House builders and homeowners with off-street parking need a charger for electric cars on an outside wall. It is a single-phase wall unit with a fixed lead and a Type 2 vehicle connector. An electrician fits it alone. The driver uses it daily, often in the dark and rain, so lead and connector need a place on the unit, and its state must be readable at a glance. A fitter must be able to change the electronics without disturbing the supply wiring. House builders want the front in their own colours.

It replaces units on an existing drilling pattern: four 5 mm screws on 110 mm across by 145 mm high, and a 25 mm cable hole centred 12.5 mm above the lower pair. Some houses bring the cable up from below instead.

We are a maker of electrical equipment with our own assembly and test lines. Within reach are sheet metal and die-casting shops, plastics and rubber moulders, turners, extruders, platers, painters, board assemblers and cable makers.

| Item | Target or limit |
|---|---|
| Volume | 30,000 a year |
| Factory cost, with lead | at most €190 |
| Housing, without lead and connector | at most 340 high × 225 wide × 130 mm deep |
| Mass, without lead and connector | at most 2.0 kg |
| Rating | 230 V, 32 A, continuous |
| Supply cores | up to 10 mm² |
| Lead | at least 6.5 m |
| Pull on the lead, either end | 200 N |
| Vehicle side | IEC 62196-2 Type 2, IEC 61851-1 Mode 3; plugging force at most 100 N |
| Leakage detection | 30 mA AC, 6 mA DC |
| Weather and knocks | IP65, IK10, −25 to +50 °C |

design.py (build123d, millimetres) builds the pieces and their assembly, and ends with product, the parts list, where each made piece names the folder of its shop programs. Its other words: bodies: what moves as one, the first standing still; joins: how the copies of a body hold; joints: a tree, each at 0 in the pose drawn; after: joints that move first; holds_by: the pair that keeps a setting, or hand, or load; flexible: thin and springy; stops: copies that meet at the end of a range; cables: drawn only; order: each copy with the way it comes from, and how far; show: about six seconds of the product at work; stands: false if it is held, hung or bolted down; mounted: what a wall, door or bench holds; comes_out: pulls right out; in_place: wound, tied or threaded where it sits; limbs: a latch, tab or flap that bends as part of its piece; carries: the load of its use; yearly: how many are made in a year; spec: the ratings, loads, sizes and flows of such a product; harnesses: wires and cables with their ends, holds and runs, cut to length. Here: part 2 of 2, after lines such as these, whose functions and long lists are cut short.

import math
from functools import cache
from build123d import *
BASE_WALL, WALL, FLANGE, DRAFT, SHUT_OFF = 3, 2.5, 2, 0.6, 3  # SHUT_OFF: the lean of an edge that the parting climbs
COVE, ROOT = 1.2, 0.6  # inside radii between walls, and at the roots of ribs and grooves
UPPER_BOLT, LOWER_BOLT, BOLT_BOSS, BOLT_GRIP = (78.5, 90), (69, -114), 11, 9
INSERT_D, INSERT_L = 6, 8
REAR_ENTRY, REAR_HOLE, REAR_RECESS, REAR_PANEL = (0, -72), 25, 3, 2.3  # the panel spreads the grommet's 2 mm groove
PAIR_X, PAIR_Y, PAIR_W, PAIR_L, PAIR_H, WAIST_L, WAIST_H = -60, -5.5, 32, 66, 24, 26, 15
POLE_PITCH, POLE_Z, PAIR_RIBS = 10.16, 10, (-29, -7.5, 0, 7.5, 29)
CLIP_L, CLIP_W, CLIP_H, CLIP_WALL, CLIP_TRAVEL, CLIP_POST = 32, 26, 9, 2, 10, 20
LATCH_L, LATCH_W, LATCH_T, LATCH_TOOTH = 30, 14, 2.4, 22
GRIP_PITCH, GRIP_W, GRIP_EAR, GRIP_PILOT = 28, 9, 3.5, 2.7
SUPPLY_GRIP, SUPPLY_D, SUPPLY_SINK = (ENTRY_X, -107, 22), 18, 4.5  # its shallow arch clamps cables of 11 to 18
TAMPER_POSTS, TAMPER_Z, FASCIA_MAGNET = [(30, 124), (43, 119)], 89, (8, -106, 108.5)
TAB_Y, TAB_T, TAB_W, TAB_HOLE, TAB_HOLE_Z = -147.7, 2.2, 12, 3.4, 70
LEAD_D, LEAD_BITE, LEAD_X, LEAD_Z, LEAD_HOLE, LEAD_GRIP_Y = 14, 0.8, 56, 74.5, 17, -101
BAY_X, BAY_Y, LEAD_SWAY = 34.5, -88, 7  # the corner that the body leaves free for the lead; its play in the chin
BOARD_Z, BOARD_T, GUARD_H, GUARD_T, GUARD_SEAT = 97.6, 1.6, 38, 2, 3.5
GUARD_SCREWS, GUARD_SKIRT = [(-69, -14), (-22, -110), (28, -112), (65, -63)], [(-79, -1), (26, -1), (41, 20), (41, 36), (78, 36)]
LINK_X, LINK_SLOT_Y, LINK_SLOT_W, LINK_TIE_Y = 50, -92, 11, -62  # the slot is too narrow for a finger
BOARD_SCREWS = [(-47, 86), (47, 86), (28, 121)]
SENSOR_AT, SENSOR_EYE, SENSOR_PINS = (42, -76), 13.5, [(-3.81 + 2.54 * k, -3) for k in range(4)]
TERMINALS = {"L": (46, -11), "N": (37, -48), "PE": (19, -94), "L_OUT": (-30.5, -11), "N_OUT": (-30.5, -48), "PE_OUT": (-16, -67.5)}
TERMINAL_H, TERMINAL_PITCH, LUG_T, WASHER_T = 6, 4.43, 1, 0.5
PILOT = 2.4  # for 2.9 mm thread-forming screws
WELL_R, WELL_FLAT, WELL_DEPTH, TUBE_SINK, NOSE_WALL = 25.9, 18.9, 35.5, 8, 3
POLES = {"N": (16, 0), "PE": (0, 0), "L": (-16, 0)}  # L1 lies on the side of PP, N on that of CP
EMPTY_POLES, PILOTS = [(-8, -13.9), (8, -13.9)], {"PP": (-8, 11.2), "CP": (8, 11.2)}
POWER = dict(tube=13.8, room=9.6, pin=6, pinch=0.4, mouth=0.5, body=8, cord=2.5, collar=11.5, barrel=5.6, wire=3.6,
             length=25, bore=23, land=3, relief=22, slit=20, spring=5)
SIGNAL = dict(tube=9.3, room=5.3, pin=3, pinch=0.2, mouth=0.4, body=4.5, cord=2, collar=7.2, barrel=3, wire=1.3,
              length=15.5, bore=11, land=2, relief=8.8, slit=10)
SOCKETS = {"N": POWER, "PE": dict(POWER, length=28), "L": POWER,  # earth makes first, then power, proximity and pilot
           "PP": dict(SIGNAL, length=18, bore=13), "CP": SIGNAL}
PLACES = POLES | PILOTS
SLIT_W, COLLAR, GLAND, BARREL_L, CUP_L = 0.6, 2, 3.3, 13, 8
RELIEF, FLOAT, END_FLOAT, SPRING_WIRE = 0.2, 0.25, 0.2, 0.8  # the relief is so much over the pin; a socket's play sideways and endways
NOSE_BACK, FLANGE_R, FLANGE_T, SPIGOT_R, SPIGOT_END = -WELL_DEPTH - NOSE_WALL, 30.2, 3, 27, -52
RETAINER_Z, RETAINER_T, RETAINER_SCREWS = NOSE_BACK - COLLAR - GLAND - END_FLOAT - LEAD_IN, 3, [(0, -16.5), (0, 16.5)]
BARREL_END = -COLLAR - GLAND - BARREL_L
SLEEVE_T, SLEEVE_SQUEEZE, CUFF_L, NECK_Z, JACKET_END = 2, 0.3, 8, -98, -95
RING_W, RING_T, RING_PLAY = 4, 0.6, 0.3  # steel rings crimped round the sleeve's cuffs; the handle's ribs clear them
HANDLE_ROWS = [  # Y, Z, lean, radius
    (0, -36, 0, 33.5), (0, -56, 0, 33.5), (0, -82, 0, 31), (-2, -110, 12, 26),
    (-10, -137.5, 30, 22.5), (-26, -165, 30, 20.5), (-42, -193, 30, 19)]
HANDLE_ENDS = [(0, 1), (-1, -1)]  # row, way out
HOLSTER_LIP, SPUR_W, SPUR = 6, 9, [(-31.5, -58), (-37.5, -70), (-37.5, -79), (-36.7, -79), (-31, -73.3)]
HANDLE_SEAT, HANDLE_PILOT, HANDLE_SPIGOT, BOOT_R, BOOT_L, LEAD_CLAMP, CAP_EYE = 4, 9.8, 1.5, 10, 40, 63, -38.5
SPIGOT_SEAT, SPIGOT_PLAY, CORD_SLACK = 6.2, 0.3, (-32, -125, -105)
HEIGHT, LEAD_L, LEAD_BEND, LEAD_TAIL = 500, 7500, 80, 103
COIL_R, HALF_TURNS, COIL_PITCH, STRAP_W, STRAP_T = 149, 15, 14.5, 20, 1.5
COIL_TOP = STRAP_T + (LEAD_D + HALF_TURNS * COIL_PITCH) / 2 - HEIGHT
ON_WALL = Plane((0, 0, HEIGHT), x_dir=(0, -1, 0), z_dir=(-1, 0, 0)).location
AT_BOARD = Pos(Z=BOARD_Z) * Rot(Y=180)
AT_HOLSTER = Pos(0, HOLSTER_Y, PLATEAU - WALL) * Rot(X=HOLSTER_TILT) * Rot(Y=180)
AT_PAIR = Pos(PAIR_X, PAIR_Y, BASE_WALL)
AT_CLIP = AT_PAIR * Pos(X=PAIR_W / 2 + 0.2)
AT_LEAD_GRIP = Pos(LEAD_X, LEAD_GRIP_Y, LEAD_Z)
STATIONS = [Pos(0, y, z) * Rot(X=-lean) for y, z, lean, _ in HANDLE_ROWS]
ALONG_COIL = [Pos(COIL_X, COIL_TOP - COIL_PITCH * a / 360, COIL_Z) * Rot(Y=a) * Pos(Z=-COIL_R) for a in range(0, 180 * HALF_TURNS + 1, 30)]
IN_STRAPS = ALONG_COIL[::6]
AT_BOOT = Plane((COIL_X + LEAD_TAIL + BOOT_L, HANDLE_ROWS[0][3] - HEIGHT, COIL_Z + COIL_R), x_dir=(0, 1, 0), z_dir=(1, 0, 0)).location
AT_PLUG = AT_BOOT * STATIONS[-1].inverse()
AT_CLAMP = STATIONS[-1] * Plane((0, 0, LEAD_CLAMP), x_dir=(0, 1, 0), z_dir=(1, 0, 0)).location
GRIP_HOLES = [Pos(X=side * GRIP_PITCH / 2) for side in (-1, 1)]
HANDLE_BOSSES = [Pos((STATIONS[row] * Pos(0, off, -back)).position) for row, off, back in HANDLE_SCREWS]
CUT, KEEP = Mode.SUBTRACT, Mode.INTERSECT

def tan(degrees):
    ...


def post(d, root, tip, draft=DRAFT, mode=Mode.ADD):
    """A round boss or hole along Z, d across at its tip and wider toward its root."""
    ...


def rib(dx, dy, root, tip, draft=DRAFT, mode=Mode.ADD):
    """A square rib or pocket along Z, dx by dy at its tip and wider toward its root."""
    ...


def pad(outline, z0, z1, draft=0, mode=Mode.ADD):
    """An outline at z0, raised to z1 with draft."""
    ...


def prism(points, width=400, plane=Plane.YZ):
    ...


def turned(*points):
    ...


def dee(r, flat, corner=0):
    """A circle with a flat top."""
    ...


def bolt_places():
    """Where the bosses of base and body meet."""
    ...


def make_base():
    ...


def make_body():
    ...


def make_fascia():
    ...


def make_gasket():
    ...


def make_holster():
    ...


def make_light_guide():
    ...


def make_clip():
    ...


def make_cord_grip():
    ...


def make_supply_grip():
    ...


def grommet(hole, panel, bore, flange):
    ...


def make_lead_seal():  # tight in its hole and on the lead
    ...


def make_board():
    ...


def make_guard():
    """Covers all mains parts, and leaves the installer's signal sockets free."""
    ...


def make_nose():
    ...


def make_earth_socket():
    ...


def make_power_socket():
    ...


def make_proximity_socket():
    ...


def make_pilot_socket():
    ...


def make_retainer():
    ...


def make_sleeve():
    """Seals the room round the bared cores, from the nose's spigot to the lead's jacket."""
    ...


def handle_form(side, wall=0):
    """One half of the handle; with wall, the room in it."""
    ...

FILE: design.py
def handle_shell(side):
    across, play = Rot(Y=90 * side), FLANGE_R * tan(DRAFT)  # the ribs close on the flange at the bottom of their groove
    cuff = 2 * (SLEEVE_T - SLEEVE_SQUEEZE + RING_T + RING_PLAY)
    ribs = [  # place, width, opening: behind the flange, round the rings on both cuffs of the sleeve, and the cord grip's bed
        (Pos(Z=NOSE_BACK - FLANGE_T - play - 0.85), 80, 2 * (SPIGOT_R + ROOT) + 0.3), (Pos(Z=SPIGOT_END + CUFF_L / 2), 80, 2 * SPIGOT_R + cuff),
        (Pos(Z=NECK_Z - CUFF_L / 2), 30, LEAD_D + cuff),
        *([(STATIONS[-1] * Pos(Z=LEAD_CLAMP), GRIP_PITCH, LEAD_D - 2 * LEAD_BITE)] if side < 0 else [])]
    with BuildPart() as room:
        add(handle_form(side, WALL))
        with Locations(Pos(Z=5 + play + NOSE_BACK) * across, STATIONS[-1] * Pos(Z=WALL - 5) * across):
            rib(10, 80, 35, -1, mode=CUT)
        for at, width, _ in ribs:
            with BuildSketch(Plane(at * across).offset(35)):
                SlotCenterToCenter(width - 1.6, 1.6 + 2 * 36 * tan(DRAFT), rotation=90)
            extrude(amount=-36, taper=DRAFT, mode=CUT)
        fillet(room.edges().filter_by(GeomType.BSPLINE).filter_by(lambda e: side * (e @ 0.5).X > 1 and abs((e % 0.5).X) < 0.99), ROOT)
        with Locations(*[at * across for at in HANDLE_BOSSES]):
            post(9 if side > 0 else 6.5, 35, -1, mode=CUT)
        if side < 0:
            with Locations(*[AT_CLAMP * at for at in GRIP_HOLES]):
                post(7.5, -35, 1, mode=CUT)
    with BuildPart() as shell:
        add([handle_form(side), Pos(X=side * SPUR_W / 4) * prism(SPUR, SPUR_W / 2)])
        add(room.part, mode=CUT)
        for row, out in HANDLE_ENDS:  # draft on both ends, which the core forms
            with Locations(STATIONS[row] * Pos(Z=4.95 * out) * across):
                rib(10, 80, -1, HANDLE_ROWS[row][3] + 1, mode=CUT)
        pad(dee(WELL_R + NOSE_WALL + 0.1, WELL_FLAT + NOSE_WALL + 0.1), NOSE_BACK - 1, 0, mode=CUT)
        for at, _, opening in ribs:
            with Locations(at):
                post(opening, -1.5, 1.5, 0, CUT)
        with Locations(STATIONS[-1]):
            post(2 * BOOT_R - 0.4, -1, WALL + 1, 0, CUT)
            with Locations((0, -BOOT_R - 4.5)):
                post(3, -1, WALL + 1, 0, CUT)  # drain
        if side > 0:  # seats for the spigots: one close, the farthest a slot toward it, two clear
            near, *clear, far = (Vector(at.position.Y, at.position.Z) for at in HANDLE_BOSSES)
            with BuildSketch(Plane.YZ):
                with Locations(near):
                    Circle(SPIGOT_SEAT / 2)
                with Locations(*clear):
                    Circle(SPIGOT_SEAT / 2 + SPIGOT_PLAY)
                SlotCenterPoint(far, far + (far - near).normalized() * SPIGOT_PLAY, SPIGOT_SEAT)
            extrude(amount=HANDLE_SPIGOT + 0.1, taper=2, mode=CUT)
        with Locations(*[at * across for at in HANDLE_BOSSES]):
            if side > 0:
                post(3.3, 0, HANDLE_SEAT, 0, CUT)
                post(6, 35, HANDLE_SEAT, mode=CUT)
            else:
                post(6, 0, -HANDLE_SPIGOT, 2)  # locates the other shell
                post(PILOT - 0.1, -HANDLE_SPIGOT, HANDLE_PILOT, mode=CUT)
        if side < 0:
            with Locations(*[AT_CLAMP * at for at in GRIP_HOLES]):
                post(GRIP_PILOT, 0, -13.2, 0.5, CUT)
    return shell.part


def make_handle_right():
    return handle_shell(1)


def make_handle_left():
    return handle_shell(-1)


def make_boot():
    r = LEAD_D / 2 - 0.2
    with BuildPart() as boot:
        add(turned((r, -BOOT_L), (r + 1.7, -BOOT_L), (BOOT_R + 2.5, 0), (BOOT_R, 0), (BOOT_R, WALL),
                   (BOOT_R + 2.5, WALL), (BOOT_R + 2.5, WALL + 4), (r, WALL + 4)))
        add([bush(4 * BOOT_R, LEAD_D + 2.6, z - 2, z) for z in range(-5, 10 - BOOT_L, -6)], mode=CUT)  # grooves that let it flex
    return boot.part


def make_cap():
    r, flat = WELL_R + NOSE_WALL - 0.5, WELL_FLAT + NOSE_WALL - 0.5
    with BuildPart() as cap:
        pad(dee(r + 2, flat + 2), -14, 2)
        with BuildSketch():  # pull tab, with the eye for its cord
            with Locations((0, CAP_EYE + 6)):
                SlotOverall(24, 14, rotation=90)
            with Locations((0, CAP_EYE)):
                Circle(1.5, mode=CUT)
        extrude(amount=2)
        pad(dee(r, flat), -14, 0, mode=CUT)
    return cap.part


# ---- Bought parts

def pan_screw(d, length):
    """Thread-forming, with a cross recess."""
    with BuildPart() as screw:
        add(turned((0, -length), (0.1 * d, -length), (d / 2, 0.8 * d - length), (d / 2, 0), (0.95 * d, 0),
                   (0.95 * d, 0.48 * d), (0.63 * d, 0.83 * d), (0, 0.83 * d)))
        with Locations(Pos(Z=0.83 * d), Pos(Z=0.83 * d) * Rot(Z=90)):
            Box(d, d / 4, d, mode=CUT)
    return screw.part


def button_screw(d, length, key):
    """ISO 7380."""
    with BuildPart() as bolt:
        add(turned((0, -length), (0.38 * d, -length), (d / 2, 0.12 * d - length), (d / 2, 0), (0.95 * d, 0),
                   (0.95 * d, 0.08 * d), (0.86 * d, 0.22 * d), (0.38 * d, 0.55 * d), (0, 0.55 * d)))
        with BuildSketch(Plane.XY.offset(0.8)):
            RegularPolygon(key / 2, 6, major_radius=False)
        extrude(amount=d, mode=CUT)
    return bolt.part


def bush(d, bore, z0, z1):
    return turned((bore / 2, z0), (d / 2, z0), (d / 2, z1), (bore / 2, z1))


def make_rear_grommet():  # blind, its skin pierced by the supply cable
    return grommet(REAR_HOLE, 2, 19, 31) + bush(20, 13.5, -2, -1.2)


def connector_half(side):
    """Three screw terminals; the lower half's tongue enters the upper half."""
    with BuildPart() as half:
        with Locations((0, side * WAIST_L / 4, WAIST_H / 2)):
            Box(PAIR_W, WAIST_L / 2, WAIST_H)
        with Locations((0, side * (PAIR_L + WAIST_L) / 4, PAIR_H / 2)):
            Box(PAIR_W, (PAIR_L - WAIST_L) / 2, PAIR_H)
        with Locations((0, 5, WAIST_H / 2)):
            Box(PAIR_W - 4, 10, WAIST_H - 4, mode=CUT if side > 0 else Mode.ADD)
        with GridLocations(POLE_PITCH, 0, 3, 1):
            with Locations((0, side * (PAIR_L / 2 - 10))):
                post(6.5, PAIR_H, PAIR_H - 3, 0, CUT)
            with Locations(Pos(Z=POLE_Z) * Rot(X=-90 * side)):
                post(8, PAIR_L / 2, PAIR_L / 2 - 18, 0, CUT)
    return half.part


def make_strap():
    stack = COIL_PITCH * (HALF_TURNS - 1) / 2
    with BuildPart() as strap:
        with BuildSketch(Plane.YZ):
            with Locations((-stack / 2, 0)):
                SlotCenterToCenter(stack, LEAD_D + 2 * STRAP_T)
                SlotCenterToCenter(stack, LEAD_D, mode=CUT)
        extrude(amount=STRAP_W / 2, both=True)
    return strap.part


def make_terminal():
    """Tinned brass, tapped M4, on nine solder pins."""
    with BuildPart() as terminal:
        with Locations(Pos(Z=TERMINAL_H / 2)):
            Box(10, 10, TERMINAL_H)
        with GridLocations(TERMINAL_PITCH, TERMINAL_PITCH, 3, 3):
            Box(1.1, 1.1, 5)
        post(4, TERMINAL_H, 0.4, 0, CUT)
    return terminal.part


def make_sensor():
    with BuildPart() as sensor:
        with BuildSketch(Plane.XZ):
            Rectangle(26, SENSOR_EYE, align=(Align.CENTER, Align.MIN))
            with Locations((0, SENSOR_EYE)):
                Circle(13)
                Circle(7, mode=CUT)
        extrude(amount=5, both=True)
        with Locations(*SENSOR_PINS):
            post(0.9, 0, -3.5, 0)
    return sensor.part


def make_resistor():
    """Its legs are hooked round the PE and PP barrels."""
    span, wire = math.hypot(*PILOTS["PP"]), 0.6
    near, far = ((SOCKETS[net]["barrel"] + wire) / 2 for net in ("PE", "PP"))
    with BuildPart() as resistor:
        Torus(near, wire / 2, major_angle=200, rotation=(0, 0, -15), align=None)
        with Locations((span, 0)):
            Torus(far, wire / 2, major_angle=200, align=None)
        with Locations(Rot(Y=90)):
            post(wire - 0.1, near, span - far, 0)
            post(2.4, (span + near - far) / 2 - 3.1, (span + near - far) / 2 + 3.1, 0)
    return resistor.part


def o_ring(size):
    return Torus((size["body"] + size["cord"]) / 2, size["cord"] / 2)


def cuff_ring(r):
    """As crimped round a cuff of the sleeve, which sits on a radius r."""
    inside = r + SLEEVE_T - SLEEVE_SQUEEZE
    return bush(2 * (inside + RING_T), 2 * inside, 0, RING_W)


if __name__ == "__main__":
    grip, power_socket, terminal = make_cord_grip(), make_power_socket(), make_terminal()
    contact_spring = Torus(POWER["body"] / 2, SPRING_WIRE / 2, major_angle=330)
    lid_bolt, terminal_screw = button_screw(5, 16, 3), button_screw(4, 6, 2.5)
    small_screw, long_screw, grip_screw = pan_screw(2.9, 9.5), pan_screw(2.9, 13), pan_screw(3.5, 16)
    insert, spring_washer, strap = bush(INSERT_D, 5, -INSERT_L, 0), bush(9, 4.3, 0, WASHER_T), make_strap()
    on_board, on_plug, on_lead = ON_WALL * AT_BOARD, ON_WALL * AT_PLUG, ON_WALL * AT_LEAD_GRIP
    on_post = ON_WALL * AT_CLIP * Pos(CLIP_POST, 0, CLIP_H + 0.2)
    seat = {net: on_plug * Pos(*at, NOSE_BACK) for net, at in PLACES.items()}
    in_gland = Pos(Z=-COLLAR - GLAND / 2)
    assembly = Compound(children=[
        ON_WALL * make_base(),  # Base-1
        ON_WALL * make_body(),  # Body-1
        ON_WALL * make_fascia(),  # Fascia-1
        ON_WALL * make_gasket(),  # Gasket-1
        ON_WALL * AT_HOLSTER * make_holster(),  # Holster-1
        ON_WALL * make_light_guide(),  # Light guide-1
        *[ON_WALL * at * insert for at in bolt_places()],  # Insert
        *[ON_WALL * at * Pos(Z=BOLT_GRIP) * lid_bolt for at in bolt_places()],  # Lid bolt
        ON_WALL * Pos(0, TAB_Y - 0.08, TAB_HOLE_Z) * Rot(X=90) * small_screw,  # Fascia screw-1
        ON_WALL * Pos(*TAMPER_POSTS[0], TAMPER_Z - 3) * bush(4, 0, 0, 3),  # Base magnet-1
        ON_WALL * Pos(FASCIA_MAGNET) * bush(8, 0, 0, 3),  # Fascia magnet-1
        ON_WALL * Pos(*REAR_ENTRY, REAR_RECESS + REAR_PANEL / 2 - 1) * make_rear_grommet(),  # Rear grommet-1
        ON_WALL * AT_PAIR * connector_half(1),  # Supply socket-1
        ON_WALL * AT_PAIR * connector_half(-1),  # Supply plug-1
        ON_WALL * AT_CLIP * make_clip(),  # Clip-1
        on_post * bush(9, 3.2, 0, 0.8),  # Clip washer-1
        on_post * Pos(Z=0.8) * small_screw,  # Clip screw-1
        *[at * grip for at in (on_lead * Rot(X=180), on_lead, on_plug * AT_CLAMP)],  # Cord grip
        *[on * at * Pos(Z=GRIP_EAR) * grip_screw for on in (on_lead, on_plug * AT_CLAMP) for at in GRIP_HOLES],  # Grip screw
        ON_WALL * Pos(SUPPLY_GRIP) * make_supply_grip(),  # Supply grip-1
        *[ON_WALL * Pos(SUPPLY_GRIP) * at * Pos(Z=GRIP_EAR) * pan_screw(3.5, 22) for at in GRIP_HOLES],  # Supply grip screw
        ON_WALL * Pos(LEAD_X, BAY_Y, LEAD_Z) * Rot(X=-90) * make_lead_seal(),  # Lead grommet-1
        on_board * make_board(),  # Board-1
        on_board * Pos(*SENSOR_AT, BOARD_T) * make_sensor(),  # Leakage sensor-1
        *[on_board * Pos(*at, BOARD_T) * terminal for at in TERMINALS.values()],  # Terminal
        *[on_board * Pos(*at, BOARD_T + TERMINAL_H + LUG_T) * spring_washer for at in TERMINALS.values()],  # Spring washer
        *[on_board * Pos(*at, BOARD_T + TERMINAL_H + LUG_T + WASHER_T) * terminal_screw for at in TERMINALS.values()],  # Terminal screw
        on_board * Pos(Z=BOARD_T) * make_guard(),  # Guard-1
        *[on_board * Pos(*at, BOARD_T) * small_screw for at in BOARD_SCREWS],  # Board screw
        *[on_board * Pos(*at, BOARD_T + GUARD_SEAT) * long_screw for at in GUARD_SCREWS],  # Guard screw
        *[ON_WALL * at * strap for at in IN_STRAPS[:2]],  # Strap
        on_plug * make_nose(),  # Nose-1
        seat["PE"] * make_earth_socket(),  # Earth contact-1
        *[seat[net] * power_socket for net in ("N", "L")],  # Power contact
        seat["PP"] * make_proximity_socket(),  # Proximity contact-1
        seat["CP"] * make_pilot_socket(),  # Pilot contact-1
        *[seat[net] * Pos(Z=SOCKETS[net]["length"] - POWER["spring"]) * Rot(Z=15) * contact_spring for net in POLES],  # Contact spring
        *[seat[net] * in_gland * o_ring(POWER) for net in POLES],  # Large O-ring
        *[seat[net] * in_gland * o_ring(SIGNAL) for net in PILOTS],  # Small O-ring
        on_plug * Pos(Z=RETAINER_Z) * make_retainer(),  # Retainer-1
        *[on_plug * Pos(*at, RETAINER_Z - RETAINER_T) * Rot(X=180) * small_screw for at in RETAINER_SCREWS],  # Retainer screw
        on_plug * Plane((0, 0, RETAINER_Z - RETAINER_T - 1.6), x_dir=PILOTS["PP"], z_dir=(0, 0, 1)).location * make_resistor(),  # Coding resistor-1
        on_plug * make_sleeve(),  # Sealing sleeve-1
        on_plug * Pos(Z=SPIGOT_END + 1) * cuff_ring(SPIGOT_R),  # Large cuff ring-1
        on_plug * Pos(Z=NECK_Z - 6) * cuff_ring(LEAD_D / 2),  # Small cuff ring-1
        on_plug * make_handle_left(),  # Handle left-1
        on_plug * make_handle_right(),  # Handle right-1
        *[on_plug * at * Rot(Y=90) * Pos(Z=HANDLE_SEAT) * long_screw for at in HANDLE_BOSSES],  # Handle screw
        ON_WALL * AT_BOOT * make_boot(),  # Boot-1
        on_plug * make_cap(),  # Cap-1
    ])


# ---- The product

def spot(x=0, y=0, z=0, frame=Pos()):
    return [round(v, 3) for v in (ON_WALL * frame * Pos(x, y, z)).position]


def way(x=0, y=0, z=0, frame=Pos()):
    return [round(v, 6) for v in (ON_WALL * frame * Pos(x, y, z)).position - (ON_WALL * frame).position]


def copies(name, count):
    return [f"{name}-{k + 1}" for k in range(count)]


def put(names, direction, travel=130):
    return {"put": [names] if isinstance(names, str) else names, "from": direction, "travel": travel}


def made(folder, material, finish="#141414 plastic"):
    return {"folder": folder, "material": material, "finish": finish}


def lug(net, *out):
    """A ring lug on one of the board's M4 terminals."""
    return {"on": f"Terminal-{list(TERMINALS).index(net) + 1}", "by": "ring M4", "at": spot(*TERMINALS[net], BOARD_T + TERMINAL_H, AT_BOARD),
            "out": way(*out, 0, AT_BOARD), "row": BACK}


def screw_terminals(copy, side):
    return {"on": copy, "by": "ferrule", "at": spot(0, side * PAIR_L / 2, POLE_Z, AT_PAIR), "out": way(y=side), "row": way(1), "pitch": POLE_PITCH}


def barrel(copy, net):  # the contact's barrel is crimped on the core, as a ferrule is
    return {"on": copy, "by": "ferrule", "at": spot(*PLACES[net], NOSE_BACK + BARREL_END, AT_PLUG), "out": TAIL}


def coil():
    """From the cord grip down to the coil, from strap to strap round it, and on to the connector."""
    drop, half_turn = round(LEAD_GRIP_Y - COIL_TOP + LEAD_BEND * (math.pi / 2 - 1)) + 6, round(math.pi * COIL_R)
    run = [drop, *(spot(LEAD_BEND, frame=IN_STRAPS[0] * Pos(Y=LEAD_BEND) * Rot(Z=-a)) for a in (0, 30, 60))]
    for k in range(HALF_TURNS):
        run += [f"turn {k}", half_turn, *(spot(frame=at) for at in ALONG_COIL[6 * k + 1:6 * k + 6])]
    return [*run, f"turn {HALF_TURNS}", LEAD_L - drop - HALF_TURNS * half_turn]


OUT, BACK, DOWN, UP = way(z=1), way(z=-1), way(y=-1), way(y=1)
NOSE, TAIL, SIDE = way(z=1, frame=AT_PLUG), way(z=-1, frame=AT_PLUG), way(1, frame=AT_PLUG)
PAIR = {"bought": "pluggable screw terminal pair, 3 poles, 10.16 mm, 10 mm2, 41 A 630 V", "material": "PA6", "finish": "white plastic", "grams": 35}
SMALL_SCREW = {"bought": "TAPPING 2.9x9.5", "finish": "stainless steel"}

CORES = [("N", "blue", 32), ("PE", "green-yellow", 0), ("L", "brown", 32)]
CONTACTS = {"N": "Power contact-1", "PE": "Earth contact-1", "L": "Power contact-2", "CP": "Pilot contact-1"}
BOARD_ENDS = {"N": lug("N_OUT", -1, -0.3), "PE": lug("PE_OUT", -1, 0.3), "L": lug("L_OUT", -1, -1), "CP": {"board": "Board-1", "ref": "J7"}}

TETHER = {
    "name": "Tether", "after": "Boot-1",
    "ends": {**{net: {**end, "after": "Cord grip-1"} for net, end in BOARD_ENDS.items()},
             "inner": {"by": "strip", "at": spot(LEAD_X, BAY_Y + 11, LEAD_Z), "along": UP},
             "outer": {"by": "strip", "at": spot(z=JACKET_END, frame=AT_PLUG), "along": NOSE},
             **{f"car {net}": barrel(copy, net) for net, copy in CONTACTS.items()}},
    "holds": {"grip": {"by": "Cord grip-2", "at": spot(frame=AT_LEAD_GRIP), "along": DOWN},
              **{f"turn {k}": {"by": f"Strap-{k % 2 + 1}", "at": spot(frame=at), "along": way(-1, frame=at)} for k, at in enumerate(IN_STRAPS)},
              "boot": {"by": "Boot-1", "at": spot(frame=AT_BOOT), "along": way(z=1, frame=AT_BOOT)},
              "clamp": {"by": "Cord grip-3", "at": spot(z=LEAD_CLAMP, frame=AT_BOOT), "along": way(z=1, frame=AT_BOOT)}},
    "runs": [*[[net, length, "inner"] for net, length in (("N", 36.5), ("PE", 45), ("L", 68), ("CP", 29))],
             ["inner", 24, "grip", *coil(), "boot", LEAD_CLAMP, "clamp", 45.5, "outer"],
             *[["outer", length, f"car {net}"] for net, length in (("N", 38.5), ("PE", 36), ("L", 38.5), ("CP", 40))]],
    "cables": [{"kind": "3x6+0.5 EV charging cable XLPE", "d": LEAD_D, "from": "inner", "to": "outer",
                "cores": [*[[f"{net}_OUT", net, net, colour, amps] for net, colour, amps in CORES], ["CP", "CP", "CP", "white 0.5 mm2", 0.012]]}],
    # the cable's own cores, bared of the jacket at both ends
    "wires": [*[[f"{net}_OUT", *ends, f"6 mm2 XLPE flex {colour}", amps] for net, colour, amps in CORES
                for ends in ((f"{net}.1", f"inner.{net}"), (f"outer.{net}", f"car {net}.1"))],
              *[["CP", *ends, "0.5 mm2 white", 0.012] for ends in (("CP.1", "inner.CP"), ("outer.CP", "car CP.1"))]]}
EYE = [spot(SENSOR_AT[0], SENSOR_AT[1] + v, BOARD_T + SENSOR_EYE, AT_BOARD) for v in (6, -6)]
SLOT = spot(LINK_X, LINK_SLOT_Y - 5, GUARD_H - 7, AT_BOARD)
TIE, JOIN = (spot(LINK_X, LINK_TIE_Y - y, BOARD_T + GUARD_H + 6.5, AT_BOARD) for y in (0, 20))
SERVICE_LOOP = [(-42, -30, 48), (-31, 0, 42), (-46, 22, 38), (-63, 4, 37), (-64, -30, 37), (-64, -62, 37), (-62, -80, 25)]  # lets the lid stand off
LINK = {
    "name": "Link", "after": "@board",
    "ends": {"N": lug("N", 0, -1), "PE": lug("PE", 1, 0), "L": lug("L", 0, -1), "plug": screw_terminals("Supply plug-1", -1)},
    "holds": {"join": {"at": JOIN, "along": UP}, "tie": {"tie": "Guard-1", "at": TIE, "along": UP, "after": "Guard-1"}},
    "runs": [["N", 62, *EYE, SLOT, "join"], ["L", 99, *EYE, SLOT, "join"], ["PE", 54, SLOT, "join"],
             {"via": ["join", 20, "tie"], "cover": "tape"}, ["tie", 240, *(spot(*at) for at in SERVICE_LOOP), "plug"]],
    "wires": [[net, f"{net}.1", f"plug.{k + 1}", f"6 mm2 silicone {colour}", amps] for k, (net, colour, amps) in enumerate(CORES)]}
SUPPLY = {  # the installer's cable, out of the wall
    "name": "Supply", "after": "@pair",
    "ends": {"wall": {"by": "open", "at": spot(*REAR_ENTRY, 0), "out": OUT}, "strip": {"by": "strip", "at": spot(*REAR_ENTRY, 12), "along": OUT},
             "socket": screw_terminals("Supply socket-1", 1)},
    "cables": [{"kind": "3x10 cable", "from": "wall", "to": "strip", "cores": [[net, net, net, colour, amps] for net, colour, amps in CORES]}],
    "runs": [["wall", 12, "strip", 280, spot(20, -45, 32), spot(38, 10, 22), spot(15, 65, 18), spot(-40, 72, 15), "socket"]],
    "wires": [[net, f"strip.{net}", f"socket.{k + 1}", f"10 mm2 {colour}", amps] for k, (net, colour, amps) in enumerate(CORES)]}

product = {
    "name": "Wall-mounted tethered EV charger, 7.4 kW",
    "yearly": 30000,
    "pieces": {
        "Base": made("base", "PC V0"),
        "Body": made("body", "PC V0"),
        "Fascia": made("fascia", "PC V0", "#566268 paint"),
        "Gasket": made("gasket", "foam", "dark grey rubber"),  # closed-cell silicone sponge with a skin, 50 to 70 kPa at 25%
        "Holster": made("holster", "PC V0"),
        "Light guide": made("light_guide", "PC", "frosted clear"),  # a diffusing grade
        "Clip": made("clip", "PC V0", "#303030 plastic"),
        "Cord grip": made("cord_grip", "PA6 V0", "light grey plastic"),
        "Supply grip": made("supply_grip", "PA6 V0", "light grey plastic"),
        "Lead grommet": made("lead_seal", "rubber EPDM", "black rubber"),
        "Board": made("board", "FR4", "green"),
        "Guard": made("guard", "PC V0"),
        "Nose": made("nose", "PA6-GF30 V0"),
        "Power contact": made("power_socket", "brass C360", "silver"),
        "Earth contact": made("earth_socket", "brass C360", "silver"),
        "Proximity contact": made("proximity_socket", "phosphor bronze", "silver"),
        "Pilot contact": made("pilot_socket", "phosphor bronze", "silver"),
        "Retainer": made("retainer", "PA6-GF30 V0"),
        "Sealing sleeve": made("sleeve", "rubber EPDM", "black rubber"),
        "Handle left": made("handle_left", "PC V0"),
        "Handle right": made("handle_right", "PC V0"),
        "Boot": made("boot", "rubber EPDM", "black rubber"),
        "Cap": made("cap", "rubber EPDM", "black rubber"),
        "Insert": {"bought": "INSERT M5x8"},
        "Lid bolt": {"bought": "ISO7380 M5x16", "finish": "stainless steel"},
        **{name: SMALL_SCREW for name in ("Fascia screw", "Clip screw", "Board screw", "Retainer screw")},
        **{name: {"bought": "TAPPING 2.9x13", "finish": "stainless steel"} for name in ("Guard screw", "Handle screw")},
        "Grip screw": {"bought": "TAPPING 3.5x16", "finish": "stainless steel"},
        "Supply grip screw": {"bought": "TAPPING 3.5x22", "finish": "stainless steel"},
        "Contact spring": {"bought": "round wire snap ring DIN 7993 A8, on a shaft 8, wire 0.8", "material": "stainless spring steel 301",
                           "finish": "stainless steel", "grams": 0.09, "flexible": True},  # 7.1 inside before fitting
        "Large O-ring": {"bought": "ORING 8x2.5"},
        "Small O-ring": {"bought": "ORING 4.5x2"},
        "Large cuff ring": {"bought": "crimp ring, 57.4 inside when closed, 4 x 0.6", "material": "stainless steel", "finish": "stainless steel", "grams": 3.5},
        "Small cuff ring": {"bought": "crimp ring, 17.4 inside when closed, 4 x 0.6", "material": "stainless steel", "finish": "stainless steel", "grams": 1.1},
        "Clip washer": {"bought": "large washer M3, 3.2 x 9 x 0.8", "material": "stainless steel", "finish": "stainless steel", "grams": 0.35},
        "Base magnet": {"bought": "MAGNET 4x3"},
        "Fascia magnet": {"bought": "MAGNET 8x3"},
        "Rear grommet": {"bought": "rubber grommet, blind, for a 25 mm hole, 25 x 19, 2 mm panel", "material": "rubber", "finish": "black rubber", "grams": 3.3, "flexible": True},
        "Supply socket": PAIR,
        "Supply plug": PAIR,
        "Terminal": {"bought": "PCB power terminal M4, 9 pins, 85 A", "material": "brass", "finish": "tin", "grams": 4.5,
                     "threads": [{"male": False, "d": 4, "pitch": 0.7, "from": [0, 0, TERMINAL_H], "to": [0, 0, 0.4]}]},
        "Spring washer": {"bought": "DIN137 M4"},
        "Terminal screw": {"bought": "ISO7380 M4x6", "finish": "zinc steel"},
        "Leakage sensor": {"bought": "residual current sensor 30 mA AC 6 mA DC, 14 mm eye, 3.3 V 0.1 W", "material": "PBT", "finish": "black plastic", "grams": 20},
        "Strap": {"bought": "hook-and-loop cable strap 20 x 300", "material": "fabric", "finish": "black rubber", "grams": 4, "flexible": True},
        "Coding resistor": {"bought": "resistor 220 ohm 0.5 W", "material": "ceramic", "finish": "blue paint", "grams": 0.2},
    },
    "bodies": {"housing": ["Base-1"], "clip": ["Clip-1"], "cap": ["Cap-1"]},  # connector and straps are loose with the lead
    "joins": [
        *[[name, "Base-1", "press"] for name in copies("Insert", 4)],  # knurled and melted in
        *[[name, "Board-1", "solder"] for name in copies("Terminal", 6)],
        ["Holster-1", "Body-1", "glue"], ["Light guide-1", "Body-1", "glue"],  # a closed bead of polyurethane adhesive in each channel
        ["Fascia-1", "Body-1", "snap"],
        ["Large cuff ring-1", "Sealing sleeve-1", "press"], ["Small cuff ring-1", "Sealing sleeve-1", "press"],  # crimped
        ["Base magnet-1", "Base-1", "glue"], ["Fascia magnet-1", "Fascia-1", "glue"], ["Leakage sensor-1", "Board-1", "solder"],
        ["Coding resistor-1", "Earth contact-1", "solder"], ["Coding resistor-1", "Proximity contact-1", "solder"]],
    "limbs": [{"name": "latch", "of": "Clip-1", "box": [[CLIP_L, -LATCH_W / 2 - 1, 0], [CLIP_L + LATCH_L + 1, LATCH_W / 2 + 1, CLIP_H + 1]],
               "at": spot(CLIP_L, 0, CLIP_H - LATCH_T / 2, AT_CLIP), "axis": DOWN, "range": [0, 5]}],
    "joints": [
        {"name": "clip", "type": "slide", "on": "housing", "moves": "clip", "at": spot(frame=AT_CLIP), "axis": way(1),
         "range": [0, CLIP_TRAVEL], "after": {"latch": 5}, "holds_by": ["Clip-1", "Base-1"]},
        {"name": "cap", "type": "slide", "on": "housing", "moves": "cap", "at": spot(frame=AT_PLUG), "axis": NOSE,
         "range": [0, 30], "comes_out": True, "holds_by": ["Cap-1", "Nose-1"]}],
    "stops": [*[{"joint": "clip", "at": at, "between": ["Clip-1", "Base-1"]} for at in (0, CLIP_TRAVEL)],
              {"joint": "cap", "at": 0, "between": ["Cap-1", "Nose-1"]}],
    "order": [
        {"put": ["Base-1"]},
        put([*copies("Insert", 4), "Base magnet-1", "Supply grip-1"], OUT), put("Rear grommet-1", BACK, 20),
        # the plug comes wired to the board, and is mated and clipped on site while the front is held off
        {"group": "pair", "steps": [{"put": ["Supply socket-1"]}, put("Supply plug-1", DOWN, 20)]},
        put("@pair", OUT), put("Clip-1", OUT), put(["Clip washer-1", *copies("Supply grip screw", 2)], OUT), put("Clip screw-1", OUT),
        {"group": "connector", "steps": [
            # boot, cuff rings, sleeve and retainer are threaded on the lead, and each contact is crimped before it is drawn into the retainer
            {"put": ["Retainer-1"]}, put([*copies("Large O-ring", 3), *copies("Small O-ring", 2)], NOSE, 20),
            put([*CONTACTS.values(), "Proximity contact-1"], NOSE, 30), put(copies("Contact spring", 3), NOSE, 20),
            put("Coding resistor-1", TAIL, 20), put("Nose-1", NOSE, 50), put(copies("Retainer screw", 2), TAIL, 20),
            put("Sealing sleeve-1", TAIL, 20), put(["Large cuff ring-1", "Small cuff ring-1"], TAIL, 20),
            put("Handle left-1", way(-1, frame=AT_PLUG), 80),
            put(["Boot-1", "Cord grip-3"], SIDE, 60), put(["Grip screw-3", "Grip screw-4"], SIDE, 30),
            put("Handle right-1", SIDE, 80), put(copies("Handle screw", 4), SIDE, 60), put("Cap-1", NOSE, 30)]},
        {"group": "front", "steps": [
            {"put": ["Body-1"]}, put(["Holster-1", "Light guide-1", "Gasket-1"], BACK),
            {"put": ["Lead grommet-1"], "path": [way(y=10), way(z=-80)]},
            {"group": "board", "steps": [{"put": ["Board-1"]}, put(["Leakage sensor-1", *copies("Terminal", 6)], BACK, 20)]},
            put("@board", BACK), put(copies("Board screw", len(BOARD_SCREWS)), BACK),
            put("Cord grip-1", OUT), put("Cord grip-2", OUT), put(copies("Grip screw", 2), OUT),
            put(copies("Spring washer", 6), BACK), put(copies("Terminal screw", 6), BACK),
            put("Guard-1", BACK), put(copies("Guard screw", len(GUARD_SCREWS)), BACK)]},
        put("@front", OUT), put("@connector", OUT), put(copies("Lid bolt", 4), OUT),
        {"group": "fascia", "steps": [{"put": ["Fascia-1"]}, put("Fascia magnet-1", BACK)]},
        put("@fascia", OUT), put("Fascia screw-1", DOWN, 30), {"put": copies("Strap", 2), "in_place": "tied"}],
    "cables": [{"d": 2, "finish": "black rubber", "through": [
        ["cap", spot(0, CAP_EYE, 0, AT_PLUG), TAIL], ["housing", spot(*CORD_SLACK, AT_PLUG), TAIL],
        ["housing", spot(0, -BOOT_R, -6, AT_BOOT), way(y=1, frame=AT_BOOT)]]}],
    "harnesses": [SUPPLY, LINK, TETHER],
    "show": [{"move": {"cap": 30}, "seconds": 1.5}, {"light": True, "seconds": 3}, {"move": {"cap": 0}, "seconds": 1.5}],
    "stands": False,
    "mounted": ["Base-1"],  # left out: the installer's four wall screws, and what is packed with the base: four bonded washers that seal the slots for IP65, two M5 x 120 rods and their nuts
    "carries": [{"on": ["Base-1"], "newtons": 30}, {"on": ["Holster-1"], "newtons": 20}],  # the wound lead; the parked connector
    "spec": {"volts": 230, "amps": 32, "hz": 50, "watts": 7400, "ka": 6, "watts_lost": 12, "ip": 65,  # 6 kA behind a 40 A breaker
             "loads": [{"on": "Cord grip-1", "newtons": 200, "way": DOWN},  # a pull on the lead, at each end
                       {"on": "Cord grip-3", "newtons": 200, "way": way(z=-1, frame=AT_BOOT)}],
             "mates": [["Nose-1", "type 2 female", spot(z=-TUBE_SINK, frame=AT_PLUG), NOSE]]},
}
